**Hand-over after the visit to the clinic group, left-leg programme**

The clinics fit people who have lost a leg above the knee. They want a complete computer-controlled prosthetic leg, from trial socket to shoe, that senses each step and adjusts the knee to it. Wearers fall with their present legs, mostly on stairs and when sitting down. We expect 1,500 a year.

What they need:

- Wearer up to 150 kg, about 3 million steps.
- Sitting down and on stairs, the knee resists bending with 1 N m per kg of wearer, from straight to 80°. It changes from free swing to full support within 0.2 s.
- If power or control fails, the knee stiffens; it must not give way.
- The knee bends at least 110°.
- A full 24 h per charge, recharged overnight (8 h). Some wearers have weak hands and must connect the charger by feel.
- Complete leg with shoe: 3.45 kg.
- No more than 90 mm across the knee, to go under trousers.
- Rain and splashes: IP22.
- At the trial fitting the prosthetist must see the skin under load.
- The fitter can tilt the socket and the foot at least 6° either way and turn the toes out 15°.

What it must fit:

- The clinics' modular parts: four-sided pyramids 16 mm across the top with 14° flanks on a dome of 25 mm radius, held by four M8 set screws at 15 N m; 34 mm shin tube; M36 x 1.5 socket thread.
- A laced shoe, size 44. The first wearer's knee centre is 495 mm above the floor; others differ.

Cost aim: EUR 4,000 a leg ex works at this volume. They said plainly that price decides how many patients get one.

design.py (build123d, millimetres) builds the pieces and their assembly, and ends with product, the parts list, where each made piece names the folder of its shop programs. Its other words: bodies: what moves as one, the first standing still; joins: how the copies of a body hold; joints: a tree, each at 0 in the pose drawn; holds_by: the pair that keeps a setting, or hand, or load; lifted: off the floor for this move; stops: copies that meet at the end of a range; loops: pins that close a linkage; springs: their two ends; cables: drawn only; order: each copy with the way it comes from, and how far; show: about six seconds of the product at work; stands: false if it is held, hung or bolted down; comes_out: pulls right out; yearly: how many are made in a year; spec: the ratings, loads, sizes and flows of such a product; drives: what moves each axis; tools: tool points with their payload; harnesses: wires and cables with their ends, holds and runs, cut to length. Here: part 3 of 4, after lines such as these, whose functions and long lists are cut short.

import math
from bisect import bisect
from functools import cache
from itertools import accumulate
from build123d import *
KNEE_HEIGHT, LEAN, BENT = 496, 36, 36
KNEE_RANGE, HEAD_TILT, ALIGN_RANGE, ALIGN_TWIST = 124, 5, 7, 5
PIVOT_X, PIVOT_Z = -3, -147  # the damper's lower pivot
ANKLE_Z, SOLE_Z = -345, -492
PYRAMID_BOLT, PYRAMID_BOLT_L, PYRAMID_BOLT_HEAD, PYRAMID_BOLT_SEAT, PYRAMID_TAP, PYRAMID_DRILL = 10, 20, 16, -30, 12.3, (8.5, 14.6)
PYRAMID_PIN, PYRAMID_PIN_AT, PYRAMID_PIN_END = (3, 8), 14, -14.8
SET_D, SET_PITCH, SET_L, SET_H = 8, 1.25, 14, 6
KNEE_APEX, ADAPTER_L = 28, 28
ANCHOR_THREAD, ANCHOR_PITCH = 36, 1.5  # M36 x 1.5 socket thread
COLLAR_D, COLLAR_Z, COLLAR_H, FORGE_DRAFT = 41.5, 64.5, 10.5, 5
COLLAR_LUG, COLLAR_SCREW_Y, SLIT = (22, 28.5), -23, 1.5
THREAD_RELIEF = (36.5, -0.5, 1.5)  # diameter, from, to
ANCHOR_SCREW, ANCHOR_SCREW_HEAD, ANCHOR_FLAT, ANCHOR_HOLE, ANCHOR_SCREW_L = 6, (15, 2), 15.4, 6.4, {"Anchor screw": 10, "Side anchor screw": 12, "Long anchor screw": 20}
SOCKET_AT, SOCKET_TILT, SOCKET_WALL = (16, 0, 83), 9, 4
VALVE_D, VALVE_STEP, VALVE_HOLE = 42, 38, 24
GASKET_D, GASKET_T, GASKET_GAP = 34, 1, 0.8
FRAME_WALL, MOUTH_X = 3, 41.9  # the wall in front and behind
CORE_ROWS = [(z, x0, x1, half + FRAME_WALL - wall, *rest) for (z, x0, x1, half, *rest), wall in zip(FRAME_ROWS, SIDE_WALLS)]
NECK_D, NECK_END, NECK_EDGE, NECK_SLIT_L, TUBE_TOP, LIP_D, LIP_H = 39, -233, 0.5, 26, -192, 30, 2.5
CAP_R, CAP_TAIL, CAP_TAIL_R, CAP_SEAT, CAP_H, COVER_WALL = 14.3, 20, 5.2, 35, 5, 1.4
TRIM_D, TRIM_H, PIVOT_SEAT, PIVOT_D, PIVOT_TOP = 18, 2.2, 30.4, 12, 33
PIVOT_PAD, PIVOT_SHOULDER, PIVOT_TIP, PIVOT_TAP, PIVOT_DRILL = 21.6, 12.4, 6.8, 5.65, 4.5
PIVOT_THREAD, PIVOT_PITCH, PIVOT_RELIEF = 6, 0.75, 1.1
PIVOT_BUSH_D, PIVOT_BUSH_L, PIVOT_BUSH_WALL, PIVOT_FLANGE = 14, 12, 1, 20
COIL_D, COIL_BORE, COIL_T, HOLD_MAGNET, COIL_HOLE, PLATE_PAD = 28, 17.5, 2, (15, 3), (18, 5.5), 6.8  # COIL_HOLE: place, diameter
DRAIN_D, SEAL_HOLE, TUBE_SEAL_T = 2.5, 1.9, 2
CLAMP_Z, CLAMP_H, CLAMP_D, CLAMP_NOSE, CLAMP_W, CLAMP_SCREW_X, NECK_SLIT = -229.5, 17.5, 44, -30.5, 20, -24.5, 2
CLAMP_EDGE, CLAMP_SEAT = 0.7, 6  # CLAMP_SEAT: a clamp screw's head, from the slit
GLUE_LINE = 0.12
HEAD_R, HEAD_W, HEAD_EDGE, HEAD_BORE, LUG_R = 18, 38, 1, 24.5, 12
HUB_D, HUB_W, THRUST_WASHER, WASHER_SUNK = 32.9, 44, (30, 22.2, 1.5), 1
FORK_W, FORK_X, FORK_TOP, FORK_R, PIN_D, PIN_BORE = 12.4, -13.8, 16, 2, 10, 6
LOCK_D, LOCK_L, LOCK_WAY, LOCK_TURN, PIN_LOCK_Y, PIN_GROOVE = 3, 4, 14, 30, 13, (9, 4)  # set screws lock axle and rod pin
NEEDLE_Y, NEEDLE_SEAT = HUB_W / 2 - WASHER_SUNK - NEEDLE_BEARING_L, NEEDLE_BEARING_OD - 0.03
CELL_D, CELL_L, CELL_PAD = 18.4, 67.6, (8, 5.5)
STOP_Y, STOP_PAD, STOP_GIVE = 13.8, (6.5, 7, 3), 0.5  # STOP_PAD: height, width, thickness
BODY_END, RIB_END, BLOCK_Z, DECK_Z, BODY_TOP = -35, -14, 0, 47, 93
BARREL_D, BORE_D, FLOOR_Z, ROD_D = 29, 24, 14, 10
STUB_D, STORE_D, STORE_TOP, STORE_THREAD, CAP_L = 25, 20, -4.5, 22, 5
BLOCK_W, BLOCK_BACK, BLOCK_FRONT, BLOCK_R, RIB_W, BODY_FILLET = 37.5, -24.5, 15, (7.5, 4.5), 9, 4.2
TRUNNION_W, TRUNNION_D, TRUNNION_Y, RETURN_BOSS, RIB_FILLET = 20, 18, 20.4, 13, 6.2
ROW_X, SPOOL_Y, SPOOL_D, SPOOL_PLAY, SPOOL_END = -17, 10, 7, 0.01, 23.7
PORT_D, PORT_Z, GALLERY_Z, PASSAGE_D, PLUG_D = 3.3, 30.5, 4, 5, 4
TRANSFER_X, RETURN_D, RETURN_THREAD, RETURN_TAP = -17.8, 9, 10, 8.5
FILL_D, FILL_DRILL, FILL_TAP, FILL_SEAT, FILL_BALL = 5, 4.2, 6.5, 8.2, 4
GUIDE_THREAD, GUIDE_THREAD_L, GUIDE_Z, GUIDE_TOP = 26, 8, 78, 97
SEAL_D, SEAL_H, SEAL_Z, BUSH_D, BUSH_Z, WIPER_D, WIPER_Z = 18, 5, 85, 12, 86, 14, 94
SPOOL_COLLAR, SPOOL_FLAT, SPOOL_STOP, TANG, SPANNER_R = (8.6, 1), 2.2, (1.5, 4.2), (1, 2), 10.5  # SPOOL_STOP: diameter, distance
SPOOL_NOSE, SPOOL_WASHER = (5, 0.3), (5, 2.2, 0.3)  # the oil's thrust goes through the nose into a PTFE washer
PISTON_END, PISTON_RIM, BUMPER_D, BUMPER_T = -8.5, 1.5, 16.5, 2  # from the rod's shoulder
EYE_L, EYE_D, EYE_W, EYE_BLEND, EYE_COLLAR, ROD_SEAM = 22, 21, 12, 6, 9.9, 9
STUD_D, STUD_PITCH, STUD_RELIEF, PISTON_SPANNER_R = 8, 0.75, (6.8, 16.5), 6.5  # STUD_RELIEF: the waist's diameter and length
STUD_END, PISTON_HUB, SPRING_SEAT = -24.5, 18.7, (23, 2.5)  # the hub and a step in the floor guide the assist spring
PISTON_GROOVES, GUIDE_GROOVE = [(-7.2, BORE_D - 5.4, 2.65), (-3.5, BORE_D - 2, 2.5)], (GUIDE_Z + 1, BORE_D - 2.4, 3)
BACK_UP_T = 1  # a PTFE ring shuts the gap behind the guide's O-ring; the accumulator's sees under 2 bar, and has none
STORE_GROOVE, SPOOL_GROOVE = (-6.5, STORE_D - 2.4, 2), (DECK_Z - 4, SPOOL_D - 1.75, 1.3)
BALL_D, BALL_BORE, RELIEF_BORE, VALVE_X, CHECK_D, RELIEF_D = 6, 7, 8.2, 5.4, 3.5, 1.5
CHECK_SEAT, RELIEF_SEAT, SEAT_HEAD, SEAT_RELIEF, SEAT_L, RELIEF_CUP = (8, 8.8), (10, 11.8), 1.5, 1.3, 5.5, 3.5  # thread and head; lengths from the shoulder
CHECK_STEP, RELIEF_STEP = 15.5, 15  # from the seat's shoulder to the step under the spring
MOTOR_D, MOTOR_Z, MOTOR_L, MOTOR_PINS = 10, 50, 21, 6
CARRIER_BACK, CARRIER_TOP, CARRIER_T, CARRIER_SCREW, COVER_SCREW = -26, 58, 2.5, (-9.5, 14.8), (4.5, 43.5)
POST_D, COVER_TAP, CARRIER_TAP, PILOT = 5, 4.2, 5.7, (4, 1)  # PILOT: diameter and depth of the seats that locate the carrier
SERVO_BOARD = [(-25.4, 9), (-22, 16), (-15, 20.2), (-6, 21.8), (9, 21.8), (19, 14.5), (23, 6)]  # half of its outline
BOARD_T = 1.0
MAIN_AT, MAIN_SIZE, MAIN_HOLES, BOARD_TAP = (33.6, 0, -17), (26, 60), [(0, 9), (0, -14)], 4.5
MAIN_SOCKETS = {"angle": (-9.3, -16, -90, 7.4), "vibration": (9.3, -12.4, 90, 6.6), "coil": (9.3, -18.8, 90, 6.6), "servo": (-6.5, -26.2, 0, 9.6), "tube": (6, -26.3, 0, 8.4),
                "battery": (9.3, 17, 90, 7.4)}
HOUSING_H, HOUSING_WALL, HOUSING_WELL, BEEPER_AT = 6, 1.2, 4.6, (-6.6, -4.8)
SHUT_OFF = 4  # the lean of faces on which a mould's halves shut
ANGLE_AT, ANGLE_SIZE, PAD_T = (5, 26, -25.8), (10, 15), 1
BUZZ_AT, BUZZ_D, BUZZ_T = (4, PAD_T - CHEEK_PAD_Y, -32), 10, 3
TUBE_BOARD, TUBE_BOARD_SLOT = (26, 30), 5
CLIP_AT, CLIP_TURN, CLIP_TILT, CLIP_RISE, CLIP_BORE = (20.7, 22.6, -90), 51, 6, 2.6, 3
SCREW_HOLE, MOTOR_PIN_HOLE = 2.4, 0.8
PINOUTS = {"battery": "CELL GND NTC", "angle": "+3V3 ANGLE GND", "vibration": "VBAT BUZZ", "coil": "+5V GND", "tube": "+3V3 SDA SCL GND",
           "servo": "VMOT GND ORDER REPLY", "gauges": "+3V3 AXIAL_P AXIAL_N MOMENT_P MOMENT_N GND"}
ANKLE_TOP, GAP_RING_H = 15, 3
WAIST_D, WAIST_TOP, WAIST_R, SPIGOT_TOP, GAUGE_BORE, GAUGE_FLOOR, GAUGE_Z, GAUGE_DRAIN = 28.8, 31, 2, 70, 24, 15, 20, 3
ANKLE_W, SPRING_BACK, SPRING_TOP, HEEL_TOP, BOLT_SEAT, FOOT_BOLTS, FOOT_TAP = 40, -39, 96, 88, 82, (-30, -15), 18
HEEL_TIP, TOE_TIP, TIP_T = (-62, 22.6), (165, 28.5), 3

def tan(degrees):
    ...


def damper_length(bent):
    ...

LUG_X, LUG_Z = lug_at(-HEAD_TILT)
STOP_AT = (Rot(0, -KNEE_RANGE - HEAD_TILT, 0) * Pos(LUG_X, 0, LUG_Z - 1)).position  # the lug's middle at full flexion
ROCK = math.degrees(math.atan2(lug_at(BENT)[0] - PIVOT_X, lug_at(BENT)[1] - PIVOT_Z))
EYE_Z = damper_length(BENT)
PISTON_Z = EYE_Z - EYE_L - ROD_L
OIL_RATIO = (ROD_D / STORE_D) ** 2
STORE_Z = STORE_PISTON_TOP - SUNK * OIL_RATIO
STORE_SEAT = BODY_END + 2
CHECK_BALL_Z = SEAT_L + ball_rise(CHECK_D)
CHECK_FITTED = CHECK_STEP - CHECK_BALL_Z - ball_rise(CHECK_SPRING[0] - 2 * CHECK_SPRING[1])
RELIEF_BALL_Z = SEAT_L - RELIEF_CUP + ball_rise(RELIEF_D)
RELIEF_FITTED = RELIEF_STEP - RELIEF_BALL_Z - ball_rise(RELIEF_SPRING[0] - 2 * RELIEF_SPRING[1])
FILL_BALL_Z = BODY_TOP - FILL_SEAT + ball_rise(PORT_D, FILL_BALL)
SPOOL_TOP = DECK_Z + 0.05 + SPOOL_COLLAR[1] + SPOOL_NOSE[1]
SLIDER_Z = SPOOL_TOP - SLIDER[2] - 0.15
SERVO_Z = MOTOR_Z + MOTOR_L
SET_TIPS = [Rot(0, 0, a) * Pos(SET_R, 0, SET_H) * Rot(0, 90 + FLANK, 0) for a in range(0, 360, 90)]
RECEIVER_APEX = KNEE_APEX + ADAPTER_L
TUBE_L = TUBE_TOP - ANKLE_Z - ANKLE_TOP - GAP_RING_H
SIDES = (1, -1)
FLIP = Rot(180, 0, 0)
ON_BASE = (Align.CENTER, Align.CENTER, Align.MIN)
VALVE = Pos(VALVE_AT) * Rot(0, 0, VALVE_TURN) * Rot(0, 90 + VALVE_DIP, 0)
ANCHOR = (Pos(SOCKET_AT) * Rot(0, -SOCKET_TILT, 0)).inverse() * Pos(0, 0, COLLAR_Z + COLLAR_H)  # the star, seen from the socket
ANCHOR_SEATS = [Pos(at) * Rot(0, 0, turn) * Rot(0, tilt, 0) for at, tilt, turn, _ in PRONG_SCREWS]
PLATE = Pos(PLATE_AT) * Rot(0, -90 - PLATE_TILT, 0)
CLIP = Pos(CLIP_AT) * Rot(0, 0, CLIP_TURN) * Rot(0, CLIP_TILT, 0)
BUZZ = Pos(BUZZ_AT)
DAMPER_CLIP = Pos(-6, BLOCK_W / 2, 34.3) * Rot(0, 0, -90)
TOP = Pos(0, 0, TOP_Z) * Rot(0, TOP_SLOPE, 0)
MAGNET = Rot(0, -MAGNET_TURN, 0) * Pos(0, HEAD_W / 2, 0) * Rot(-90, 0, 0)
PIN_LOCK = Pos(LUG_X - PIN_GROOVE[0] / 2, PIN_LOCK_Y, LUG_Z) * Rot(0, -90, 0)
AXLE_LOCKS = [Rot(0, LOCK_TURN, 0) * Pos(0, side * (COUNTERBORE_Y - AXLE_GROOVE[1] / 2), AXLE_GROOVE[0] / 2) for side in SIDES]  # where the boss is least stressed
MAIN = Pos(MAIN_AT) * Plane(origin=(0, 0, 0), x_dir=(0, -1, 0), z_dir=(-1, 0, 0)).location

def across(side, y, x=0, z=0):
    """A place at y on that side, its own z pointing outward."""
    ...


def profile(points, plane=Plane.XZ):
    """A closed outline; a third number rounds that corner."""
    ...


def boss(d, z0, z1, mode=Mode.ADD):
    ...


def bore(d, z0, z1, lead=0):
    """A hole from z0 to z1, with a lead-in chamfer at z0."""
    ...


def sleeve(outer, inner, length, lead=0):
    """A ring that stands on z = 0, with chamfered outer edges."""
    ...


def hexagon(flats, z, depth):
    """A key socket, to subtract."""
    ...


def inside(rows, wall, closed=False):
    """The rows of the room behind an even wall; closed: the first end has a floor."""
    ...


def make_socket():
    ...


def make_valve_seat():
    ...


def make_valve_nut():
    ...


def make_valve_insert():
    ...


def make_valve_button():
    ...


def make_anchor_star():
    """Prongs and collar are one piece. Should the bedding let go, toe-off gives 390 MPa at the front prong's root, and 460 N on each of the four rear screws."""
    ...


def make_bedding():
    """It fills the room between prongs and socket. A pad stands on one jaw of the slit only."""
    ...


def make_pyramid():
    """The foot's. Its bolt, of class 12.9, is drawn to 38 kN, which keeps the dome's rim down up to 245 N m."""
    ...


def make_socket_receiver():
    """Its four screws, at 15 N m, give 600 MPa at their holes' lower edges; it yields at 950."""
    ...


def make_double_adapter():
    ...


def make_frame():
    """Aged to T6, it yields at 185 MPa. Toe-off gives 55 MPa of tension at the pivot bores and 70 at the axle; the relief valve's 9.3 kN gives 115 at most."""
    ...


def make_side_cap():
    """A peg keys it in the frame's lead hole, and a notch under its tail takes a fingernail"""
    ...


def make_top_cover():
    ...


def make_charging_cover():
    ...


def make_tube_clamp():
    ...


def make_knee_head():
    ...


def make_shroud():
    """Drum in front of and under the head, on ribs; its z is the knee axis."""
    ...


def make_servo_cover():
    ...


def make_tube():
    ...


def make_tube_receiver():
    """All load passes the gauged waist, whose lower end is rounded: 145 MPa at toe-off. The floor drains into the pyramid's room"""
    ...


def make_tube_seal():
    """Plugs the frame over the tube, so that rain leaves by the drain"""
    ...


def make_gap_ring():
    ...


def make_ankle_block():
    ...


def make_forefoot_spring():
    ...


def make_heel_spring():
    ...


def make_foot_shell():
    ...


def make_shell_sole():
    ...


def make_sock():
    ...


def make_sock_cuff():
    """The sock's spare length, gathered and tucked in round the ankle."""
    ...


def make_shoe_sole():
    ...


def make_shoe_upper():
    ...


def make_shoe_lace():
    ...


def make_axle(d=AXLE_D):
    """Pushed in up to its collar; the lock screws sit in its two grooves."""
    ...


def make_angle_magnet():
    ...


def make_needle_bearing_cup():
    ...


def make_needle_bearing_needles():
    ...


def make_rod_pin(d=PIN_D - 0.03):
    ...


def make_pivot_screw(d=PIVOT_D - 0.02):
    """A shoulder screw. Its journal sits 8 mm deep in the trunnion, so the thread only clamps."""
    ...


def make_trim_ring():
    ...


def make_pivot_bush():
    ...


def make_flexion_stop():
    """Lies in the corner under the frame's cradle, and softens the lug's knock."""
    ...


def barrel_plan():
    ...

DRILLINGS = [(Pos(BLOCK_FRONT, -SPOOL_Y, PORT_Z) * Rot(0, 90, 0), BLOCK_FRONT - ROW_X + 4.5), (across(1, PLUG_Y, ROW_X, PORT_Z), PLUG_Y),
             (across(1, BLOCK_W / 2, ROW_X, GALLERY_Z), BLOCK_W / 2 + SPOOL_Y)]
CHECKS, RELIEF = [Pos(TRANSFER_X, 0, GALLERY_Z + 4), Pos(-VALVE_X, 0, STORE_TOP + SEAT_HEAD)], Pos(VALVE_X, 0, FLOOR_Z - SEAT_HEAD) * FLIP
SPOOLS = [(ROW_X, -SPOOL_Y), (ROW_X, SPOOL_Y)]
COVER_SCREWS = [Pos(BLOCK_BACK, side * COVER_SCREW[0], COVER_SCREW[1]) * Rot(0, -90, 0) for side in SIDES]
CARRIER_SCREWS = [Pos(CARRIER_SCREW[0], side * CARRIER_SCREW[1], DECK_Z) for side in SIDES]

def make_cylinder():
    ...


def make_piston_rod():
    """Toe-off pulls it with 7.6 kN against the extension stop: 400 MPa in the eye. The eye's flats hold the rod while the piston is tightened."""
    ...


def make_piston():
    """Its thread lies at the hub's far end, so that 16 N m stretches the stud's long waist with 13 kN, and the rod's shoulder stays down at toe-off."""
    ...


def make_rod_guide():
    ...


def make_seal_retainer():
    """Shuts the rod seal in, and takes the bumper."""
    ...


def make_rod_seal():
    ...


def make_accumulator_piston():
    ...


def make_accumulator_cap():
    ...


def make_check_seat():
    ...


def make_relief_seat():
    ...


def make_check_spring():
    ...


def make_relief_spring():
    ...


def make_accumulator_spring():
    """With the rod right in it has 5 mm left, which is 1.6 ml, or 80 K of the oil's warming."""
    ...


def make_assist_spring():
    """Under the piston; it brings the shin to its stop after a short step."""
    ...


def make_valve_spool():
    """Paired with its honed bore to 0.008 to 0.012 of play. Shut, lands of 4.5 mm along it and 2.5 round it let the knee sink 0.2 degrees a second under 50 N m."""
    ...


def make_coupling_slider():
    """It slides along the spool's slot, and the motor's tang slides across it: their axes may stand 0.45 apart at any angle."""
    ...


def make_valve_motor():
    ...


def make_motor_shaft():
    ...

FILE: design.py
def motor_carrier_blank():
    floor, skirt = SPOOL_TOP - 0.05, COVER_SCREW[1] - 3
    with BuildPart() as carrier:
        with Locations(*[(x, y, DECK_Z) for x, y in SPOOLS]):
            Cone(MOTOR_D / 2 + 1.6, MOTOR_D / 2 + 1.4, CARRIER_TOP - DECK_Z, align=ON_BASE)
        with Locations((CARRIER_BACK, 0, DECK_Z)):
            Box(5.5, 15, CARRIER_T, align=(Align.MIN, Align.CENTER, Align.MIN))
        with BuildSketch(Plane.XY.offset(DECK_Z)):
            with Locations((CARRIER_BACK, 0)):
                Rectangle(BLOCK_BACK - CARRIER_BACK, 15, align=(Align.MIN, Align.CENTER))
        extrude(amount=skirt - DECK_Z, taper=0.6)
        with Locations((0, 0, DECK_Z)):
            Cone(16.5, 16.7, 12, align=ON_BASE, mode=Mode.SUBTRACT)
        with BuildSketch(Plane.XY.offset(DECK_Z)):
            Rectangle(-2 * TRANSFER_X + RIB_W + 0.4, 12.4)
        extrude(amount=12, taper=-1, mode=Mode.SUBTRACT)
        with BuildSketch(Plane.XY.offset(DECK_Z)):  # ears that take the spools' thrust
            for side in SIDES:
                SlotCenterPoint(((ROW_X + CARRIER_SCREW[0]) / 2, side * (SPOOL_Y + 2 + CARRIER_SCREW[1]) / 2), (CARRIER_SCREW[0], side * CARRIER_SCREW[1]), POST_D)
        extrude(amount=CARRIER_T)
        with Locations(*[place * Pos(0, 0, CARRIER_T) for place in CARRIER_SCREWS]):  # posts for the servo board
            Cone(POST_D / 2, POST_D / 2 - 0.25, SERVO_Z - DECK_Z - CARRIER_T, align=ON_BASE)
        with Locations(*CARRIER_SCREWS):
            boss(PILOT[0] - 0.1, 0, 0.1 - PILOT[1])
        with Locations(*SPOOLS):
            with Locations((0, 0, MOTOR_Z)):
                Cone(MOTOR_D / 2 + 0.08, MOTOR_D / 2 + 0.18, 10, align=ON_BASE, mode=Mode.SUBTRACT)
            bore(SPOOL_COLLAR[0] + 0.6, DECK_Z, floor)
            bore(SPOOL_WASHER[0] + 0.2, DECK_Z, SPOOL_TOP + SPOOL_WASHER[2] + 0.05)
            bore(2.5, DECK_Z, MOTOR_Z)
        with Locations(*[Pos(x, y) * Rot(0, 0, 135 + 90 * k) * Pos(SPOOL_STOP[1], 0) for k, (x, y) in enumerate(SPOOLS)]):
            boss(SPOOL_STOP[0], DECK_Z, floor)  # the controller finds its zero here
    return carrier.part


def make_motor_carrier():
    with BuildPart() as carrier:
        add(motor_carrier_blank())
        with Locations(*COVER_SCREWS):
            bore(SCREW_HOLE, -1, 3)
        with Locations(*CARRIER_SCREWS):
            bore(SCREW_HOLE, -PILOT[1], SERVO_Z - DECK_Z)
    return carrier.part


# Electronics

def board_cover_form(wall=0):
    with BuildPart() as form:
        with BuildSketch():
            RectangleRounded(MAIN_SIZE[0] - 2 * wall, MAIN_SIZE[1] - 2 * wall, 2 - wall)
        extrude(amount=HOUSING_H - wall, taper=1)
        fillet(form.edges().group_by(Axis.Z)[-1], 1.6 - wall)
        with Locations(*[(x, y, HOUSING_WALL - wall) for x, y in MAIN_HOLES]):
            Cone(HOUSING_WELL / 2 + wall, HOUSING_WELL / 2 + wall + 0.1, HOUSING_H, align=ON_BASE, mode=Mode.SUBTRACT)
    return form.part


def board_cover_notches():
    with BuildPart() as notches:
        for x, y, turn, width in MAIN_SOCKETS.values():
            height = 4.5 if width > 9 else 3.2
            with BuildSketch(Plane(Pos(x, y) * Rot(0, 0, turn))):
                Rectangle(width + height * tan(SHUT_OFF), 5, align=(Align.CENTER, Align.MAX))
            extrude(amount=height, taper=SHUT_OFF)
        with Locations(*MAIN_HOLES):
            boss(SCREW_HOLE, 0, HOUSING_WALL)
        with Locations(BEEPER_AT):
            boss(1.5, 0, HOUSING_H)
    return notches.part


def make_board_cover():
    """Shuts the main board's parts in against drips; the sockets fill its notches."""
    with BuildPart() as cover:
        add(board_cover_form())
        add([board_cover_form(HOUSING_WALL), board_cover_notches()], mode=Mode.SUBTRACT)
    return cover.part


def make_main_board():
    with BuildPart() as board:
        with BuildSketch():
            RectangleRounded(*MAIN_SIZE, 1)
            with Locations(*MAIN_HOLES):
                Circle(SCREW_HOLE / 2, mode=Mode.SUBTRACT)
        extrude(amount=BOARD_T)
    return board.part


def make_servo_board():
    with BuildPart() as board:
        extrude(profile([*[(x, -y) for x, y in SERVO_BOARD], *SERVO_BOARD[::-1]], Plane.XY), BOARD_T)
        with BuildSketch():
            offset(barrel_plan(), 0.3)
        extrude(amount=BOARD_T, mode=Mode.SUBTRACT)
        with Locations(*[(CARRIER_SCREW[0], side * CARRIER_SCREW[1]) for side in SIDES]):
            bore(SCREW_HOLE, 0, BOARD_T)
        with Locations(*SPOOLS), GridLocations(MOTOR_PINS, 0, 2, 1):
            bore(MOTOR_PIN_HOLE, 0, BOARD_T)
    return board.part


def plain_board(size):
    with BuildPart() as board:
        Box(*size, BOARD_T, align=ON_BASE)
    return board.part


def make_angle_board():
    return plain_board(ANGLE_SIZE)


def make_tube_board():
    return plain_board(TUBE_BOARD)


def make_foam_pad():
    with BuildPart() as pad:
        with BuildSketch():
            RectangleRounded(BUZZ_D, BUZZ_D, 2)
        extrude(amount=PAD_T)
    return pad.part


def make_cable_clip():
    with BuildPart() as clip:
        with BuildSketch():
            Rectangle(1, 6, align=(Align.MAX, Align.CENTER))
            with Locations((-CLIP_RISE, 0)):
                Circle(CLIP_BORE / 2 + 0.9)
                Circle(CLIP_BORE / 2, mode=Mode.SUBTRACT)
                Rectangle(CLIP_BORE, 1, align=(Align.MAX, Align.CENTER), mode=Mode.SUBTRACT)
        extrude(amount=4, both=True)
    return clip.part


def make_cell_pad():
    return sleeve(CELL_PAD[0], 0, CELL_PAD[1])


def make_extension_bumper():
    return sleeve(BUMPER_D, ROD_D - 0.5, BUMPER_T)


def make_gauge_foil():
    with BuildPart() as foil:
        add(sleeve(GAUGE_BORE - 0.04, GAUGE_BORE - 0.5, 8))
        with PolarLocations(GAUGE_BORE / 2 - 0.55, 4):
            Box(0.6, 4, 8, align=ON_BASE)
    return foil.part


# Standard parts

def set_screw(d, length, key):
    with BuildPart() as screw:
        add(Pos(0, 0, -length) * sleeve(d, 0, length, lead=0.075 * d))
        add(hexagon(key, 0, -0.4 * min(length, 1.6 * d)), mode=Mode.SUBTRACT)
    return screw.part


def head_screw(d, length, head, height, key, crown):
    with BuildPart() as screw:
        boss(head, 0, height)
        fillet(screw.edges().sort_by(Axis.Z)[-1], crown)
        boss(d, -length, 0)
        chamfer(screw.edges().sort_by(Axis.Z)[0], 0.1 * d)
        add(hexagon(key, height, -0.55 * height), mode=Mode.SUBTRACT)
    return screw.part


def make_anchor_screw(length):
    with BuildPart() as screw:
        add(head_screw(ANCHOR_SCREW, length, *ANCHOR_SCREW_HEAD, 4, 1.6))
        add(hexagon(4, ANCHOR_SCREW_HEAD[1], -2.5), mode=Mode.SUBTRACT)
    return screw.part


def make_screw_plug():
    with BuildPart() as plug:
        with Locations((0, 0, -8)):
            Cone(RETURN_THREAD / 2 - 0.125, RETURN_THREAD / 2 + 0.125, 8, align=ON_BASE)  # DIN 906, taper 1:16
        chamfer(plug.edges().filter_by(GeomType.CIRCLE), 0.6)
        add(hexagon(5, 0, -4), mode=Mode.SUBTRACT)
    return plug.part


def make_port_plug():
    """A sleeve that stands on the drilling's step; the ball, pressed in, spreads it into the wall."""
    with BuildPart() as plug:
        add(Pos(0, 0, -PLUG_D) * sleeve(PLUG_D + 0.08, 0, PLUG_D, lead=0.2))
        bore(2.8, 0, -1.6)
        with Locations((0, 0, -1.8)):
            Sphere(1.5)
    return plug.part

def o_ring(inner, cord_d):
    return Solid.make_torus((inner + cord_d) / 2, cord_d / 2)


SHIN = Pos(0, 0, KNEE_HEIGHT) * Rot(0, LEAN, 0)
HEAD = SHIN * Rot(0, -BENT - HEAD_TILT, 0)
SOCKET = HEAD * Pos(SOCKET_AT) * Rot(0, -SOCKET_TILT, 0)
DAMPER = SHIN * Pos(PIVOT_X, 0, PIVOT_Z) * Rot(0, ROCK, 0)
ANKLE = SHIN * Pos(0, 0, ANKLE_Z)
FOOT = SHIN * Pos(0, 0, SOLE_Z)
APEXES = [HEAD * Pos(0, 0, RECEIVER_APEX), HEAD * Pos(0, 0, KNEE_APEX), ANKLE]
LOCK_TIPS = [*[SHIN * tip for tip in AXLE_LOCKS], HEAD * PIN_LOCK]

if __name__ == "__main__":
    side_cap, pivot_screw = make_side_cap(), make_pivot_screw()
    trim_ring, pivot_bush, needle_cup, needles, flexion_stop = make_trim_ring(), make_pivot_bush(), make_needle_bearing_cup(), make_needle_bearing_needles(), make_flexion_stop()
    spool, motor, motor_shaft, check_seat, check_spring = make_valve_spool(), make_valve_motor(), make_motor_shaft(), make_check_seat(), make_check_spring()
    clip, cell_pad, ball = make_cable_clip(), make_cell_pad(), Solid.make_sphere(BALL_D / 2)
    alignment_screw, lock_screw, clamp_screw = set_screw(SET_D, SET_L, 4), set_screw(LOCK_D, LOCK_L, 1.5), head_screw(5, 16, 8.5, 5, 4, 0.5)
    foot_bolt, cover_screw, carrier_screw = head_screw(8, 30, 14, 4.4, 5, 3.8), head_screw(2, 6, 4, 1.6, 1.5, 0.8), head_screw(2, 30, 3.8, 2, 1.5, 0.2)
    plug, thrust_washer, slider = make_port_plug(), sleeve(*THRUST_WASHER), make_coupling_slider()
    anchor_screw, side_anchor_screw, long_anchor_screw = (make_anchor_screw(length) for length in ANCHOR_SCREW_L.values())
    assembly = Compound(children=[
        SOCKET * make_socket(),  # Socket-1
        SOCKET * VALVE * make_valve_seat(),  # Valve seat-1
        SOCKET * VALVE * Pos(0, 0, -SOCKET_WALL - GASKET_GAP) * sleeve(GASKET_D - 1, VALVE_HOLE + 0.1, GASKET_T),  # Valve gasket-1
        SOCKET * VALVE * make_valve_nut(),  # Valve nut-1
        SOCKET * VALVE * make_valve_insert(),  # Valve insert-1
        SOCKET * VALVE * make_valve_button(),  # Valve button-1
        HEAD * Pos(0, 0, COLLAR_Z + COLLAR_H) * make_bedding(),  # Bedding-1
        HEAD * Pos(0, 0, COLLAR_Z + COLLAR_H) * make_anchor_star(),  # Anchor star-1
        *[SOCKET * ANCHOR * seat * anchor_screw for seat in ANCHOR_SEATS[:-3]],  # Anchor screw
        SOCKET * ANCHOR * ANCHOR_SEATS[-3] * side_anchor_screw,  # Side anchor screw-1
        *[SOCKET * ANCHOR * seat * long_anchor_screw for seat in ANCHOR_SEATS[-2:]],  # Long anchor screw
        HEAD * Pos(CLAMP_SEAT, COLLAR_SCREW_Y, COLLAR_Z + COLLAR_H / 2) * Rot(0, 90, 0) * clamp_screw,  # Clamp screw-1
        APEXES[0] * make_socket_receiver(),  # Socket receiver-1
        APEXES[1] * make_double_adapter(),  # Double adapter-1
        *[apex * tip * Pos(0, 0, SET_L) * alignment_screw for apex in APEXES for tip in SET_TIPS],  # Alignment screw
        HEAD * make_knee_head(),  # Knee head-1
        HEAD * across(-1, 0) * make_shroud(),  # Shroud-1
        HEAD * MAGNET * make_angle_magnet(),  # Angle magnet-1
        HEAD * across(1, 0.5 - HEAD_W / 2, LUG_X, LUG_Z) * make_rod_pin(),  # Rod pin-1
        *[HEAD * across(side, NEEDLE_Y) * needle_cup for side in SIDES],  # Needle cup
        *[SHIN * across(side, NEEDLE_Y) * needles for side in SIDES],  # Needles
        SHIN * make_frame(),  # Frame-1
        *[HEAD * across(side, HUB_W / 2 - WASHER_SUNK) * thrust_washer for side in SIDES],  # Thrust washer
        SHIN * across(1, 0) * make_axle(),  # Axle-1
        *[tip * Pos(0, 0, LOCK_L) * lock_screw for tip in LOCK_TIPS],  # Lock screw
        SHIN * across(1, -CELL_L / 2) * sleeve(CELL_D, 0, CELL_L, lead=0.4),  # Battery-1
        *[SHIN * across(side, CELL_L / 2) * cell_pad for side in SIDES],  # Cell pad
        *[SHIN * across(side, CAP_SEAT) * side_cap for side in SIDES],  # Side cap
        SHIN * TOP * Pos(0, 0, GLUE_LINE) * make_top_cover(),  # Top cover-1
        *[SHIN * Pos(STOP_AT) * Pos(LUG_R, side * (STOP_Y + STOP_PAD[1] / 2)) * Rot(0, 90, 0) * flexion_stop for side in SIDES],  # Flexion stop
        *[SHIN * across(side, TRUNNION_Y + 0.2 + PIVOT_BUSH_WALL, PIVOT_X, PIVOT_Z) * Rot(180, 0, 90) * pivot_bush for side in SIDES],  # Pivot bush
        *[SHIN * across(side, PIVOT_SEAT, PIVOT_X, PIVOT_Z) * trim_ring for side in SIDES],  # Trim ring
        SHIN * MAIN * make_main_board(),  # Main board-1
        SHIN * MAIN * Pos(0, 0, BOARD_T) * make_board_cover(),  # Board cover-1
        *[SHIN * MAIN * Pos(x, y, BOARD_T + HOUSING_WALL) * cover_screw for x, y in MAIN_HOLES],  # Board screw
        SHIN * Pos(ANGLE_AT) * across(-1, 0) * make_angle_board(),  # Angle board-1
        SHIN * BUZZ * across(-1, 0) * make_foam_pad(),  # Foam pad-1
        SHIN * BUZZ * across(1, 0) * sleeve(BUZZ_D, 0, BUZZ_T, lead=0.3),  # Vibration motor-1
        *[place * clip for place in (SHIN * CLIP, DAMPER * DAMPER_CLIP)],  # Cable clip
        SHIN * PLATE * make_charging_cover(),  # Charging cover-1
        SHIN * PLATE * Pos(0, 0, -COVER_WALL - COIL_T) * sleeve(COIL_D, COIL_BORE, COIL_T),  # Charging coil-1
        SHIN * PLATE * Pos(0, 0, -COVER_WALL - HOLD_MAGNET[1]) * sleeve(HOLD_MAGNET[0], 0, HOLD_MAGNET[1], lead=0.2),  # Charger magnet-1
        SHIN * Pos(0, 0, CLAMP_Z) * make_tube_clamp(),  # Tube clamp-1
        SHIN * across(1, CLAMP_SEAT, CLAMP_SCREW_X, CLAMP_Z + CLAMP_H / 2) * clamp_screw,  # Clamp screw-2
        DAMPER * make_cylinder(),  # Cylinder-1
        *[DAMPER * across(side, 0) * pivot_screw for side in SIDES],  # Pivot screw
        *[DAMPER * mouth * plug for mouth, _ in DRILLINGS],  # Port plug
        DAMPER * Pos(TRANSFER_X, 0, FILL_BALL_Z) * Solid.make_sphere(FILL_BALL / 2),  # Filling ball-1
        DAMPER * Pos(TRANSFER_X, 0, FILL_BALL_Z + FILL_BALL / 2 + FILL_D) * set_screw(FILL_D, FILL_D, 2.5),  # Filling screw-1
        DAMPER * Pos(TRANSFER_X, 0, RIB_END - 1) * FLIP * make_screw_plug(),  # Screw plug-1
        *[DAMPER * place * check_seat for place in CHECKS],  # Check seat
        *[DAMPER * place * Pos(0, 0, CHECK_BALL_Z) * ball for place in CHECKS],  # Valve ball
        *[DAMPER * place * Pos(0, 0, CHECK_STEP - CHECK_FITTED) * check_spring for place in CHECKS],  # Check spring
        DAMPER * RELIEF * make_relief_seat(),  # Relief seat-1
        DAMPER * RELIEF * Pos(0, 0, RELIEF_BALL_Z) * ball,  # Valve ball-3
        DAMPER * RELIEF * Pos(0, 0, RELIEF_STEP - RELIEF_FITTED) * make_relief_spring(),  # Relief spring-1
        DAMPER * Pos(0, 0, FLOOR_Z) * make_assist_spring(),  # Assist spring-1
        DAMPER * Pos(0, 0, STORE_Z) * make_accumulator_piston(),  # Accumulator piston-1
        DAMPER * Pos(0, 0, STORE_Z + STORE_GROOVE[0] + 1) * o_ring(17, 1.5),  # Accumulator O-ring-1
        DAMPER * Pos(0, 0, STORE_SEAT) * make_accumulator_spring(),  # Accumulator spring-1
        DAMPER * Pos(0, 0, BODY_END) * make_accumulator_cap(),  # Accumulator cap-1
        DAMPER * make_rod_guide(),  # Rod guide-1
        DAMPER * Pos(0, 0, GUIDE_GROOVE[0] + 1) * o_ring(21, 1.5),  # Guide O-ring-1
        DAMPER * Pos(0, 0, GUIDE_GROOVE[0] + GUIDE_GROOVE[2] - BACK_UP_T) * sleeve(BORE_D, GUIDE_GROOVE[1], BACK_UP_T),  # Back-up ring-1
        DAMPER * Pos(0, 0, SEAL_Z) * FLIP * make_rod_seal(),  # Rod seal-1
        DAMPER * Pos(0, 0, GUIDE_Z) * make_seal_retainer(),  # Seal retainer-1
        DAMPER * Pos(0, 0, BUSH_Z) * sleeve(BUSH_D, ROD_D, WIPER_Z - BUSH_Z, lead=0.3),  # Guide bush-1
        DAMPER * Pos(0, 0, WIPER_Z) * sleeve(WIPER_D + 0.1, ROD_D - 0.1, GUIDE_TOP - WIPER_Z, lead=0.3),  # Rod wiper-1
        DAMPER * Pos(0, 0, PISTON_Z) * make_extension_bumper(),  # Extension bumper-1
        DAMPER * Pos(0, 0, PISTON_Z) * make_piston_rod(),  # Piston rod-1
        DAMPER * Pos(0, 0, PISTON_Z) * make_piston(),  # Piston-1
        DAMPER * Pos(0, 0, PISTON_Z + PISTON_GROOVES[0][0] + 1.3) * o_ring(18, 2),  # Piston O-ring-1
        DAMPER * Pos(0, 0, PISTON_Z + PISTON_GROOVES[0][0] + 0.05) * sleeve(BORE_D, BORE_D - 2, 2.55),  # Glide ring-1
        DAMPER * Pos(0, 0, PISTON_Z + PISTON_GROOVES[1][0] + 0.05) * sleeve(BORE_D - 0.04, BORE_D - 2, 2.4),  # Wear ring-1
        DAMPER * across(1, -EYE_W / 2, 0, EYE_Z) * sleeve(BUSH_D, PIN_D + 0.07, EYE_W, lead=0.3),  # Eye bush-1
        *[DAMPER * Pos(x, y) * Rot(0, 0, 90 * k) * spool for k, (x, y) in enumerate(SPOOLS)],  # Valve spool
        *[DAMPER * Pos(x, y, SLIDER_Z) * Rot(0, 0, 90 * k) * slider for k, (x, y) in enumerate(SPOOLS)],  # Coupling slider
        *[DAMPER * Pos(x, y, DECK_Z - 3.35) * o_ring(5, 1) for x, y in SPOOLS],  # Spool O-ring
        *[DAMPER * Pos(x, y, SPOOL_TOP + 0.05) * sleeve(*SPOOL_WASHER) for x, y in SPOOLS],  # Spool washer
        *[DAMPER * Pos(x, y, MOTOR_Z) * motor for x, y in SPOOLS],  # Valve motor
        *[DAMPER * Pos(x, y, MOTOR_Z) * Rot(0, 0, 90 * k) * motor_shaft for k, (x, y) in enumerate(SPOOLS)],  # Motor shaft
        DAMPER * make_motor_carrier(),  # Motor carrier-1
        DAMPER * Pos(0, 0, SERVO_Z + BOARD_T) * FLIP * make_servo_board(),  # Servo board-1
        DAMPER * make_servo_cover(),  # Servo cover-1
        *[DAMPER * place * Pos(0, 0, BLOCK_BACK - CARRIER_BACK + COVER_WALL) * cover_screw for place in COVER_SCREWS],  # Cover screw
        *[DAMPER * place * Pos(0, 0, SERVO_Z + BOARD_T - DECK_Z) * carrier_screw for place in CARRIER_SCREWS],  # Carrier screw
        SHIN * Pos(0, 0, TUBE_TOP + LIP_H - TUBE_SEAL_T) * make_tube_seal(),  # Tube seal-1
        SHIN * Pos(0, 0, TUBE_TOP - TUBE_L) * make_tube(),  # Tube-1
        ANKLE * make_tube_receiver(),  # Tube receiver-1
        ANKLE * Pos(0, 0, ANKLE_TOP) * make_gap_ring(),  # Gap ring-1
        ANKLE * Pos(0, 0, GAUGE_Z) * make_gauge_foil(),  # Gauge foil-1
        ANKLE * across(-1, -BOARD_T / 2, 0, SPIGOT_TOP - TUBE_BOARD_SLOT + TUBE_BOARD[1] / 2) * make_tube_board(),  # Tube board-1
        ANKLE * make_pyramid(),  # Pyramid-1
        ANKLE * Pos(PYRAMID_PIN_AT, 0, PYRAMID_PIN_END) * sleeve(PYRAMID_PIN[0], 0, PYRAMID_PIN[1], lead=0.3),  # Pyramid pin-1
        ANKLE * Pos(0, 0, PYRAMID_BOLT_SEAT) * FLIP * head_screw(PYRAMID_BOLT, PYRAMID_BOLT_L, PYRAMID_BOLT_HEAD, PYRAMID_BOLT, 8, 1),  # Pyramid bolt-1
        FOOT * make_ankle_block(),  # Ankle block-1
        FOOT * make_forefoot_spring(),  # Forefoot spring-1
        FOOT * make_heel_spring(),  # Heel spring-1
        *[FOOT * Pos(x, 0, BOLT_SEAT) * FLIP * foot_bolt for x in FOOT_BOLTS],  # Foot bolt
        FOOT * make_sock(),  # Sock-1
        FOOT * make_sock_cuff(),  # Sock cuff-1
        FOOT * make_foot_shell(),  # Foot shell-1
        FOOT * make_shell_sole(),  # Shell sole-1
        FOOT * make_shoe_upper(),  # Shoe upper-1
        FOOT * make_shoe_sole(),  # Shoe sole-1
        FOOT * make_shoe_lace(),  # Shoe lace-1
    ])


def spot(frame, x=0, y=0, z=0):
    return [round(v, 3) for v in (frame * Pos(x, y, z)).position]


def way(frame, x=0, y=0, z=0):
    return [round(v, 6) for v in (frame * Pos(x, y, z)).position - frame.position]


def copies(name, *numbers):
    return [f"{name}-{k}" for k in numbers or (1, 2)]


def put(names, frame=None, x=0, y=0, z=0, **more):
    """A step of the order: the copies come from (x, y, z) away in that frame."""
    step, far = {"put": [names] if isinstance(names, str) else names, **more}, math.hypot(x, y, z)
    return {**step, "from": way(frame, x / far, y / far, z / far), "travel": far} if frame else step


ALLOY, STEEL = "aluminium 7075-T6", "alloy steel 42CrMo4"
BLACK, ANODISED = "#262325 plastic", "#202023 anodised"
MADE = {
    "Socket": ("PETG", "clear"), "Anchor star": (STEEL, "nickel"), "Coupling slider": ("brass C360", "brass"),
    "Socket receiver": (STEEL, "nickel"), "Double adapter": (STEEL, "blackened steel"), "Pyramid": (STEEL, "nickel"),
    "Knee head": (STEEL, "nickel"), "Shroud": ("PC-ABS", BLACK), "Rod pin": (STEEL, "blackened steel"),
    "Frame": ("aluminium A356", "#b5a08a paint"), "Tube seal": ("rubber EPDM", "black rubber"), "Axle": ("bearing steel 100Cr6", "steel"), "Cell pad": ("foam", "grey foam"),
    "Side cap": ("PC-ABS", BLACK), "Top cover": ("PC-ABS", BLACK), "Flexion stop": ("rubber NBR", "black rubber"),
    "Pivot screw": ("stainless steel 420", "stainless steel"), "Trim ring": ("PC-ABS", BLACK), "Board cover": ("PC-ABS", BLACK), "Main board": ("FR4", "green"),
    "Angle board": ("FR4", "green"), "Foam pad": ("foam", "grey foam"), "Charging cover": ("PC-ABS", BLACK), "Tube clamp": (ALLOY, ANODISED),
    "Cylinder": (ALLOY, "#55565a anodised"), "Check seat": ("brass C360", "brass"), "Relief seat": ("brass C360", "brass"), "Check spring": ("spring steel", "steel"),
    "Relief spring": ("spring steel", "steel"), "Accumulator piston": ("acetal (POM)", "white plastic"), "Accumulator spring": ("spring steel", "steel"),
    "Accumulator cap": (ALLOY, "aluminium"), "Rod guide": (ALLOY, "#55565a anodised"), "Extension bumper": ("rubber NBR", "black rubber"), "Piston rod": (STEEL, "chrome"),
    "Seal retainer": (ALLOY, "aluminium"), "Piston": (STEEL, "steel"), "Assist spring": ("spring steel", "steel"), "Valve spool": ("stainless steel 420", "steel"), "Motor carrier": ("PC-ABS", BLACK),
    "Servo board": ("FR4", "green"), "Servo cover": ("PC-ABS", "#3a3a3d plastic"), "Tube": (ALLOY, "aluminium"), "Tube receiver": (STEEL, "nickel"),
    "Gap ring": ("rubber EPDM", "black rubber"), "Tube board": ("FR4", "green"), "Ankle block": (ALLOY, ANODISED),
    "Foot shell": ("foam", "#d9995a plastic"), "Shell sole": ("foam", "#d9995a plastic"),
}
SUCTION_VALVE, NEEDLE_BEARING = "suction socket valve 24 mm with release button", "drawn cup needle bearing HK2214-RS, 22 x 28 x 14, greased, with lip seal"
GEAR_MOTOR = "planetary gear motor 10 mm, 3 V 0.25 A, 64 to 1, 150 rpm, 0.02 N m, with four-pole encoder magnet and solder pins"
SPRINGS = "carbon-epoxy {} spring for a prosthetic foot, size 27, stiffness category for 150 kg, tested to ISO 10328"
WIDE_HEAD = "flat wide-head screw M6 x {}, head 15 x 2, 4 mm hex socket, A2"
SOCK, SHOE = "polyethylene foot sock, size 27", "laced leather trainer, size 44, left"
BOUGHT = {  # as sold, material, finish, grams
    "Valve seat": (SUCTION_VALVE, "acetal", "black plastic", 4), "Valve nut": (SUCTION_VALVE, "acetal", "black plastic", 8),
    "Valve insert": (SUCTION_VALVE, "acetal", "black plastic", 8), "Valve button": (SUCTION_VALVE, "aluminium", "#c58a58 paint", 2),
    "Valve gasket": (SUCTION_VALVE, "silicone", "black rubber", 0.5),
    "Bedding": ("two-part polyurethane bedding resin", "resin", "#1f1f24 plastic", 20),
    **{name: (WIDE_HEAD.format(length), "stainless steel 304", "stainless steel", 2.5 + length / 5) for name, length in ANCHOR_SCREW_L.items()},
    "Angle magnet": ("ring magnet 38 x 33 x 3, neodymium, with a flat in its bore, magnetised toward the flat", "neodymium magnet", "nickel", 6),
    "Needle cup": (NEEDLE_BEARING, "case-hardened sheet steel", "bright steel", 10.4), "Needles": (NEEDLE_BEARING, "bearing steel 100Cr6", "bright steel", 7.6),
    "Thrust washer": ("dry-running polymer thrust washer 22 x 30 x 1.5", "PA6-GF30", "dark grey plastic", 0.7),
    "Battery": ("lithium-ion cell 18650, 3.6 V 2.6 Ah, with protection board, thermistor and leads", "steel", "#2a5db0 plastic", 47),
    "Vibration motor": ("coin vibration motor 10 x 3, 3 V 70 mA, with leads", "steel", "steel", 1),
    "Charging coil": ("inductive receiver coil 28 x 2 with ferrite and rectifier, 5 V 0.4 A, with leads", "copper", "copper", 4),
    "Cable clip": ("self-adhesive cable clip 3 mm", "nylon", "black plastic", 0.1),
    "Pivot bush": ("flanged composite bush 12 x 14 x 12, flange 20", "steel with bronze and PTFE lining", "tin-plated steel", 4.9),
    "Guide bush": ("wrapped composite bush 10 x 12 x 8", "steel with bronze and PTFE lining", "tin-plated steel", 2.1),
    "Eye bush": ("wrapped composite bush 10 x 12 x 12", "steel with bronze and PTFE lining", "tin-plated steel", 3.1),
    "Screw plug": ("taper screw plug DIN906 M10x1, steel, hexagon socket 5", "mild steel S235", "blackened steel", 3.9),
    "Port plug": ("ball expander plug 4 x 4, 450 bar", "stainless steel 304", "stainless steel", 0.4),
    "Spool washer": ("ptfe washer M2, 2.2 x 5 x 0.3", "PTFE", "white plastic", 0.01),
    "Glide ring": ("piston seal ring 24 x 22 x 2.55, bronze-filled PTFE, 400 bar", "PTFE", "brown plastic", 0.5),
    "Back-up ring": ("scarf-cut back-up ring 21.6 x 24 x 1, PTFE", "PTFE", "white plastic", 0.2),
    "Rod seal": ("hydraulic rod seal 10 x 18 x 5, polyurethane u-cup, 400 bar", "TPU", "blue", 0.8),
    "Rod wiper": ("single-lip sealing ring G 10 x 14 x 3, NBR", "rubber NBR", "black rubber", 0.3),
    "Wear ring": ("split piston wear ring 24 x 22 x 2.4, PTFE", "PTFE", "brown plastic", 0.4),
    "Valve motor": (GEAR_MOTOR, "steel", "steel", 8), "Motor shaft": (GEAR_MOTOR, "steel", "steel", 0.2),
    "Gauge foil": ("encapsulated strain gauge foil, two full bridges of 1 kilohm, with sealed leads", "polyimide", "#b8731f plastic", 0.3),
    "Forefoot spring": (SPRINGS.format("forefoot"), "carbon fibre laminate", BLACK, 85), "Heel spring": (SPRINGS.format("heel"), "carbon fibre laminate", BLACK, 54),
    "Sock": (SOCK, "fabric", "#ddd3c2 fabric", 12), "Sock cuff": (SOCK, "fabric", "#ddd3c2 fabric", 6),
    "Shoe upper": (SHOE, "leather", "#1b1b1d leather", 150), "Shoe sole": (SHOE, "rubber", "#262324 rubber", 240), "Shoe lace": (SHOE, "fabric", "#111113 fabric", 6),
}
STANDARD = {
    "Clamp screw": "ISO4762 M5x16", "Alignment screw": "ISO4026 M8x14", "Lock screw": "ISO4026 M3x4", "Board screw": "ISO7045 M2x6", "Charger magnet": "MAGNET 15x3",
    "Filling screw": "ISO4026 M5x5", "Filling ball": "BALL 4", "Valve ball": "BALL 6", "Accumulator O-ring": "ORING 17x1.5", "Guide O-ring": "ORING 21x1.5", "Piston O-ring": "ORING 18x2",
    "Spool O-ring": "ORING 5x1", "Cover screw": "ISO7045 M2x6", "Carrier screw": "ISO4762 M2x30", "Foot bolt": "ISO7380 M8x30", "Pyramid pin": "ISO2338 3x8", "Pyramid bolt": "ISO4762 M10x20",
}
PIECES = {**{name: {"folder": name.lower().replace(" ", "_"), "material": material, "finish": finish} for name, (material, finish) in MADE.items()},
          **{name: dict(zip(("bought", "material", "finish", "grams"), row)) for name, row in BOUGHT.items()},
          **{name: {"bought": size} for name, size in STANDARD.items()}}
PIECES["Alignment screw"]["finish"] = PIECES["Clamp screw"]["finish"] = "zinc steel"
PIECES["Screw plug"]["threads"] = [{"male": True, "d": RETURN_THREAD, "pitch": 1, "taper": "1:16", "from": [0, 0, 0], "to": [0, 0, -8]}]


def thread(piece, male, d, pitch, z0, z1, x=0, y=0):
    PIECES[piece].setdefault("threads", []).append({"male": male, "d": d, "pitch": pitch, "from": [x, y, z0], "to": [x, y, z1]})


thread("Valve seat", True, VALVE_HOLE, 1.5, 0, 7)
thread("Valve nut", False, VALVE_HOLE, 1.5, 0, 7)
thread("Socket receiver", True, ANCHOR_THREAD, ANCHOR_PITCH, COLLAR_Z - RECEIVER_APEX + 2.5, COLLAR_Z - RECEIVER_APEX + COLLAR_H - 0.5)
thread("Anchor star", False, ANCHOR_THREAD, ANCHOR_PITCH, -COLLAR_H, THREAD_RELIEF[1])
for screw_name, screw_length in ANCHOR_SCREW_L.items():
    thread(screw_name, True, ANCHOR_SCREW, 1, 0, -screw_length)
# Thread locker holds anchor, pivot, lock, cover and carrier screws, pyramid and foot bolts, guide, cap and piston, and the alignment screws once the leg is aligned.
# Screw plug and ball seats go in dry, with thread sealant. The short fine threads of guide, cap, seats and anchor carry under 30 MPa in shear.
thread("Pivot screw", True, PIVOT_THREAD, PIVOT_PITCH, PIVOT_TIP, PIVOT_SHOULDER - PIVOT_RELIEF)
PIECES["Cylinder"]["threads"] = [{"male": False, "d": PIVOT_THREAD, "pitch": PIVOT_PITCH, "from": [0, side * PIVOT_SHOULDER, 0], "to": [0, side * PIVOT_TAP, 0]} for side in SIDES]
thread("Rod guide", True, GUIDE_THREAD, 1, BODY_TOP - GUIDE_THREAD_L + 1.5, BODY_TOP - 2)
thread("Cylinder", False, GUIDE_THREAD, 1, BODY_TOP, BODY_TOP - GUIDE_THREAD_L)
thread("Accumulator cap", True, STORE_THREAD, 1, 0, CAP_L)
thread("Cylinder", False, STORE_THREAD, 1, BODY_END, BODY_END + CAP_L + 1)
thread("Check seat", True, CHECK_SEAT[0], 1, SEAT_RELIEF, SEAT_L)
thread("Relief seat", True, RELIEF_SEAT[0], 1, SEAT_RELIEF, SEAT_L)
for seat_at, (seat_d, _) in zip((*CHECKS, RELIEF), (CHECK_SEAT, CHECK_SEAT, RELIEF_SEAT)):
    thread("Cylinder", False, seat_d, 1, seat_at.position.Z, (seat_at * Pos(0, 0, SEAT_L + 1.5)).position.Z, seat_at.position.X)
thread("Cylinder", False, RETURN_THREAD, 1, RIB_END, RIB_END + RETURN_TAP, TRANSFER_X)
thread("Piston rod", True, STUD_D, STUD_PITCH, -STUD_RELIEF[1], STUD_END)
thread("Piston", False, STUD_D, STUD_PITCH, 0.5 - STUD_RELIEF[1], STUD_END)

VALVES, WEARER = ("flexion valve", "extension valve"), 1470  # newtons, 150 kg
TREADS = {"Heel spring-1": (-52, HEEL_TIP[1]), "Forefoot spring-1": (125, 22)}  # heel strike and toe-off
RELIEF_BAR = 205  # 9.3 kN on the rod: 225 N m on the straight knee, 195 at 45 degrees, 150 at 60, 110 at 70 and 66 at 80
# The lug passes dead centre at 94 degrees, where the wearer is seated: beyond it the assist spring keeps the knee bent, and the controller opens both valves.
ANCHOR_SCREWS, PYRAMIDS = [*copies("Anchor screw", 1, 2, 3, 4), "Side anchor screw-1", *copies("Long anchor screw")], ["Double adapter-1", "Knee head-1", "Pyramid-1"]
SOCKET_PARTS = ["Socket-1", "Valve seat-1", "Valve gasket-1", "Valve nut-1", "Valve insert-1", "Valve button-1", "Bedding-1", "Anchor star-1", "Clamp screw-1", *ANCHOR_SCREWS]
HEAD_PARTS = ["Knee head-1", "Lock screw-3", "Shroud-1", "Angle magnet-1", "Rod pin-1", *copies("Needle cup"), *copies("Thrust washer")]
SHOE_PARTS = ["Shoe upper-1", "Shoe sole-1", "Shoe lace-1"]
FOOT_PARTS = ["Ankle block-1", "Pyramid-1", "Pyramid pin-1", "Pyramid bolt-1", "Forefoot spring-1", "Heel spring-1", *copies("Foot bolt"), "Sock-1", "Sock cuff-1", "Foot shell-1", "Shell sole-1", *SHOE_PARTS]
TUBE_PARTS = ["Tube-1", "Tube receiver-1", "Gap ring-1", "Gauge foil-1", "Tube board-1"]
SHIN_PARTS = [
    *[f"{name}-1" for name in ("Frame", "Axle", "Battery", "Top cover", "Board cover", "Main board", "Angle board", "Vibration motor", "Charging cover", "Charging coil",
                               "Charger magnet", "Cable clip", "Foam pad", "Tube seal", "Tube clamp")], "Clamp screw-2",
    *[c for name in ("Needles", "Cell pad", "Side cap", "Flexion stop", "Lock screw", "Pivot bush", "Trim ring", "Board screw") for c in copies(name)]]
CYLINDER_PARTS = [
    *[f"{name}-1" for name in ("Cylinder", "Filling screw", "Filling ball", "Screw plug", "Relief seat", "Relief spring", "Assist spring", "Accumulator spring", "Accumulator cap",
                               "Rod guide", "Guide O-ring", "Back-up ring", "Rod seal", "Seal retainer", "Guide bush", "Rod wiper", "Motor carrier", "Servo board", "Servo cover")],
    *[c for name in ("Pivot screw", "Check seat", "Check spring", "Spool washer", "Valve motor", "Cover screw", "Carrier screw") for c in copies(name)],
    *copies("Port plug", 1, 2, 3), *copies("Valve ball", 1, 2, 3), "Cable clip-2"]


def set_screws(k):
    """The steps that drive the four screws of receiver k."""
    return [put(f"Alignment screw-{4 * k + n + 1}", APEXES[k] * tip, z=20) for n, tip in enumerate(SET_TIPS)]


def both(name, frame, y):
    return [put(copy, frame, y=side * y) for copy, side in zip(copies(name), SIDES)]


def gait(bent, flexion_shut, extension_shut, seconds):
    store = (damper_length(bent) - EYE_Z) * OIL_RATIO
    return {"move": {"knee": bent - BENT, VALVES[0]: flexion_shut, VALVES[1]: extension_shut, "accumulator": round(store * 0.99, 2)}, "seconds": seconds}


ORDER = [
    {"group": "rod", "steps": [
        put("Rod guide-1"), put("Guide bush-1", DAMPER, z=20), put("Rod wiper-1", DAMPER, z=15), put("Back-up ring-1", in_place="opened"), put("Guide O-ring-1", DAMPER, z=-15),
        put("Rod seal-1", DAMPER, z=-15), put("Seal retainer-1", DAMPER, z=-10),
        {"group": "eye", "steps": [put("Piston rod-1"), put("Eye bush-1", DAMPER, y=20)]}, put("@eye", DAMPER, z=65), put("Extension bumper-1", DAMPER, z=-30),
        {"group": "piston", "steps": [put("Piston-1"), put("Piston O-ring-1", DAMPER, z=-12), put("Glide ring-1", in_place="opened"), put("Wear ring-1", in_place="opened")]},
        put("@piston", DAMPER, z=-30)]},

    {"group": "damper", "steps": [
        # once the plugs are set, the body is flushed, and its valve bores are gauged for their spools
        put("Cylinder-1"), *[put(f"Port plug-{k + 1}", DAMPER * mouth, z=10) for k, (mouth, _) in enumerate(DRILLINGS)],
        put(copies("Check spring"), DAMPER, z=-60), put(copies("Valve ball"), DAMPER, z=-55), put(copies("Check seat"), DAMPER, z=-55), put("Screw plug-1", DAMPER, z=-35),
        put("Relief spring-1", DAMPER, z=100), put("Valve ball-3", DAMPER, z=100), put("Relief seat-1", DAMPER, z=100), put("Assist spring-1", DAMPER, z=85),
        {"group": "store", "steps": [put("Accumulator piston-1"), put("Accumulator O-ring-1", DAMPER, z=10)]}, put("@store", DAMPER, z=-30),
        *[step for k in (1, 2) for step in ({"group": f"spool {k}", "steps": [put(f"Valve spool-{k}"), put(f"Spool O-ring-{k}", DAMPER, z=-20)]}, put(f"@spool {k}", DAMPER, z=70))],
        put(copies("Coupling slider"), DAMPER, z=55), {"group": "carrier", "steps": [put("Motor carrier-1"), put(copies("Spool washer"), DAMPER, z=-10)]}, put("@carrier", DAMPER, z=60),
        *[put([f"Valve motor-{k}", f"Motor shaft-{k}"], DAMPER, z=55) for k in (1, 2)], put("Servo board-1", DAMPER, z=40), put(copies("Carrier screw"), DAMPER, z=55),
        put("Cable clip-2", DAMPER, y=10), put("@rod", DAMPER, z=65),
        # Rod out, the damper is evacuated and filled until the accumulator's piston meets a depth gauge in the cap's thread. The port is shut without pressure;
        # only then do spring and cap give the oil its 1 bar. The oil is no piece
        put("Filling ball-1", DAMPER, z=15), put("Filling screw-1", DAMPER, z=15), put("Accumulator spring-1", DAMPER, z=-30), put("Accumulator cap-1", DAMPER, z=-15),
        put("Servo cover-1", DAMPER, x=-35), put(copies("Cover screw"), DAMPER, x=-15)]},
    {"group": "head", "steps": [
        put("Knee head-1"), *[put([f"Needle cup-{k}", f"Needles-{k}"], HEAD, y=side * 25) for k, side in zip((1, 2), SIDES)], put("Angle magnet-1", HEAD, y=12),
        *both("Thrust washer", HEAD, 10), put("Shroud-1", HEAD, x=20, z=-22)]},
    {"group": "joint", "steps": [put("@damper"), put("@head", HEAD, x=15, z=25), put("Rod pin-1", HEAD, y=45), put("Lock screw-3", LOCK_TIPS[2], z=15)]},
    {"group": "receiver", "steps": [put("Charging cover-1"), put(["Charging coil-1", "Charger magnet-1"], SHIN * PLATE, z=-20)]},
    {"group": "tube", "steps": [put("Tube receiver-1"), put("Gauge foil-1", SHIN, z=55), put("Gap ring-1", SHIN, z=60), put("Tube board-1", SHIN, z=12), put("Tube-1", SHIN, z=85)]},
    {"group": "foot", "steps": [
        put("Ankle block-1"), put("Pyramid pin-1", FOOT, z=15), put("Pyramid-1", FOOT, z=20), put("Pyramid bolt-1", FOOT, z=-45),
        put("Forefoot spring-1", FOOT, z=-20), put("Heel spring-1", FOOT, x=-20, z=-20), put(copies("Foot bolt"), path=[way(FOOT, z=-32), way(FOOT, y=40)]),
        # sock, shell and shoe are stretched and pulled on from the toe
        put(["Sock-1", "Sock cuff-1"], in_place="opened"), put("Foot shell-1", in_place="opened"), put("Shell sole-1", FOOT, z=-20), put(SHOE_PARTS, in_place="tied")]},
    {"group": "socket", "steps": [
        put("Anchor star-1"), put("Socket receiver-1", HEAD, z=-20), put("Clamp screw-1", HEAD, x=25), put("Bedding-1", in_place="poured"),
        put("Socket-1", HEAD, z=50), *[put(copy, path=[way(SOCKET * ANCHOR * seat, z=30), way(SOCKET, z=400)]) for copy, seat in zip(ANCHOR_SCREWS, ANCHOR_SEATS)],
        *[put(copy, path=[way(SOCKET * VALVE, z=-45), way(SOCKET, z=380)]) for copy in ("Valve gasket-1", "Valve seat-1")],
        put("Valve nut-1", SOCKET * VALVE, z=15), put(["Valve insert-1", "Valve button-1"], SOCKET * VALVE, z=20)]},
    put("Frame-1"), *[put(copy, path=[way(SHIN, y=-side * 15), way(SHIN, z=185)]) for copy, side in zip(copies("Pivot bush"), SIDES)],
    put("@receiver", SHIN * PLATE, z=25), put("Tube seal-1", SHIN, z=-50),
    put("Main board-1", SHIN, x=-70), put("Board cover-1", SHIN, x=-70), put(copies("Board screw"), SHIN, x=-70),
    *[put(copy, path=[way(SHIN, x=-12, z=-6), way(SHIN, x=-50)]) for copy in copies("Flexion stop")], put("Cable clip-1", path=[way(SHIN * CLIP, x=-25), way(SHIN, x=-60)]),
    *[put(copy, path=[way(SHIN, y=-side * 10), way(SHIN, x=-40)]) for copy, side in (("Foam pad-1", -1), ("Angle board-1", 1), ("Vibration motor-1", -1))],
    put("@joint", DAMPER, z=220), *both("Pivot screw", SHIN, 25), *both("Trim ring", SHIN, 10), put("Axle-1", SHIN, y=75),
    put(copies("Lock screw"), LOCK_TIPS[0], z=20), put("Battery-1", SHIN, y=-75), *both("Cell pad", SHIN, 10), *both("Side cap", SHIN, 12), put("Top cover-1", SHIN * TOP, z=25),
    put("Tube clamp-1", SHIN, z=-30), put("@tube", SHIN, z=-55), put("Clamp screw-2", SHIN, y=25), put("@foot", SHIN, z=-25), *set_screws(2),
    put("Double adapter-1", HEAD, z=25), *set_screws(1), put("@socket", HEAD, z=25), *set_screws(0),
]

JOINS = [
    ["Tube clamp-1", "Frame-1", "clamp"],
    ["Frame-1", "Tube-1", "clamp"],  # with the clamp slack, the fitter turns the tube up to 20 degrees for toe-out, against no stop, or draws it out
    *[[f"{a}-1", f"{b}-1", "glue"] for a, b in (
        ("Bedding", "Anchor star"), ("Bedding", "Socket"), ("Shroud", "Knee head"), ("Angle magnet", "Knee head"),
        ("Angle board", "Frame"), ("Charging cover", "Frame"), ("Charging coil", "Charging cover"), ("Charger magnet", "Charging cover"), ("Tube", "Tube receiver"),
        ("Gauge foil", "Tube receiver"), ("Tube board", "Tube receiver"), ("Gap ring", "Tube receiver"), ("Shell sole", "Foot shell"), ("Cable clip", "Frame"))],
    ["Cable clip-2", "Cylinder-1", "glue"], ["Vibration motor-1", "Foam pad-1", "glue"], ["Foam pad-1", "Frame-1", "glue"],
    *[[copy, "Frame-1", "glue"] for name in ("Trim ring", "Flexion stop") for copy in copies(name)],
    *[[copy, "Frame-1", "snap"] for copy in ("Top cover-1", *copies("Side cap"))], *[[f"Side cap-{k}", f"Cell pad-{k}", "glue"] for k in (1, 2)],
    *[[copy, f"{host}-1", how] for name, host, how in (("Needle cup", "Knee head", "press"), ("Valve motor", "Motor carrier", "glue"), ("Valve motor", "Servo board", "solder"))
      for copy in copies(name)],
    *[[copy, "Cylinder-1", "press"] for copy in copies("Port plug", 1, 2, 3)],
    ["Pyramid pin-1", "Ankle block-1", "press"],
    *[[f"{a}-1", f"{b}-1", "press"] for a, b in (("Rod wiper", "Rod guide"), ("Seal retainer", "Rod guide"), ("Extension bumper", "Piston rod"), ("Tube seal", "Frame"))],
    # wrapped bushes come oversize for an H7 bore; drawn as fitted
    ["Eye bush-1", "Piston rod-1", "press"], ["Guide bush-1", "Rod guide-1", "press"], *[[copy, "Frame-1", "press"] for copy in copies("Pivot bush")],
]


def on_wall(z, y, off, front=True):
    """The point of the shin at that height and side, so far off the frame's inner wall."""
    _, x0, x1, half, n0, n1, mid = min(inside(CORE_ROWS, FRAME_WALL + off), key=lambda row: abs(row[0] - z))
    reach, power = (x1 - mid, n1) if front else (x0 - mid, n0)
    return spot(SHIN, mid + reach * (1 - abs(y / half) ** power) ** (1 / power), y, z)


def taped(z, y, off, along=(0.1, 0, 1), front=True):
    return {"by": "tape", "on": "Frame-1", "at": on_wall(z, y, off, front), "along": way(SHIN, *along)}


def socket(board, ref):
    return {"board": f"{board} board-1", "ref": ref}


def lead(unit, frame, at, out):
    return {"on": f"{unit}-1", "by": "lead", "at": spot(frame, *at), "out": way(frame, *out), "pitch": 1}


def harness(name, after, a, b, run, size, amps, holds=None, nets=None, **cover):
    """Wires from end a to end b, pin for pin; supply and ground carry the amps."""
    nets = PINOUTS[nets or name.split()[0].lower()].split()
    colours = iter("white yellow blue green orange violet grey brown".split())
    wires = [[net, f"a.{k}", f"b.{k}", f"{size} {'red' if k == 1 else 'black' if net == 'GND' else next(colours)}", amps if k == 1 or net in ("GND", "BUZZ") else 0.001]
             for k, net in enumerate(nets, 1)]
    return {"name": name, "after": after, "ends": {"a": a, "b": b}, "holds": holds or {}, "runs": [{"via": ["a", *run, "b"], **cover}], "wires": wires}


def clipped(k, frame, **more):
    return {"by": f"Cable clip-{k}", "at": spot(frame, -CLIP_RISE), "along": way(frame, z=1), **more}


TUBE_PLUG = {"by": "PicoBlade 4", "at": spot(SHIN, 0, 0, NECK_END + 12), "row": [0, 1, 0], "body": "shin"}
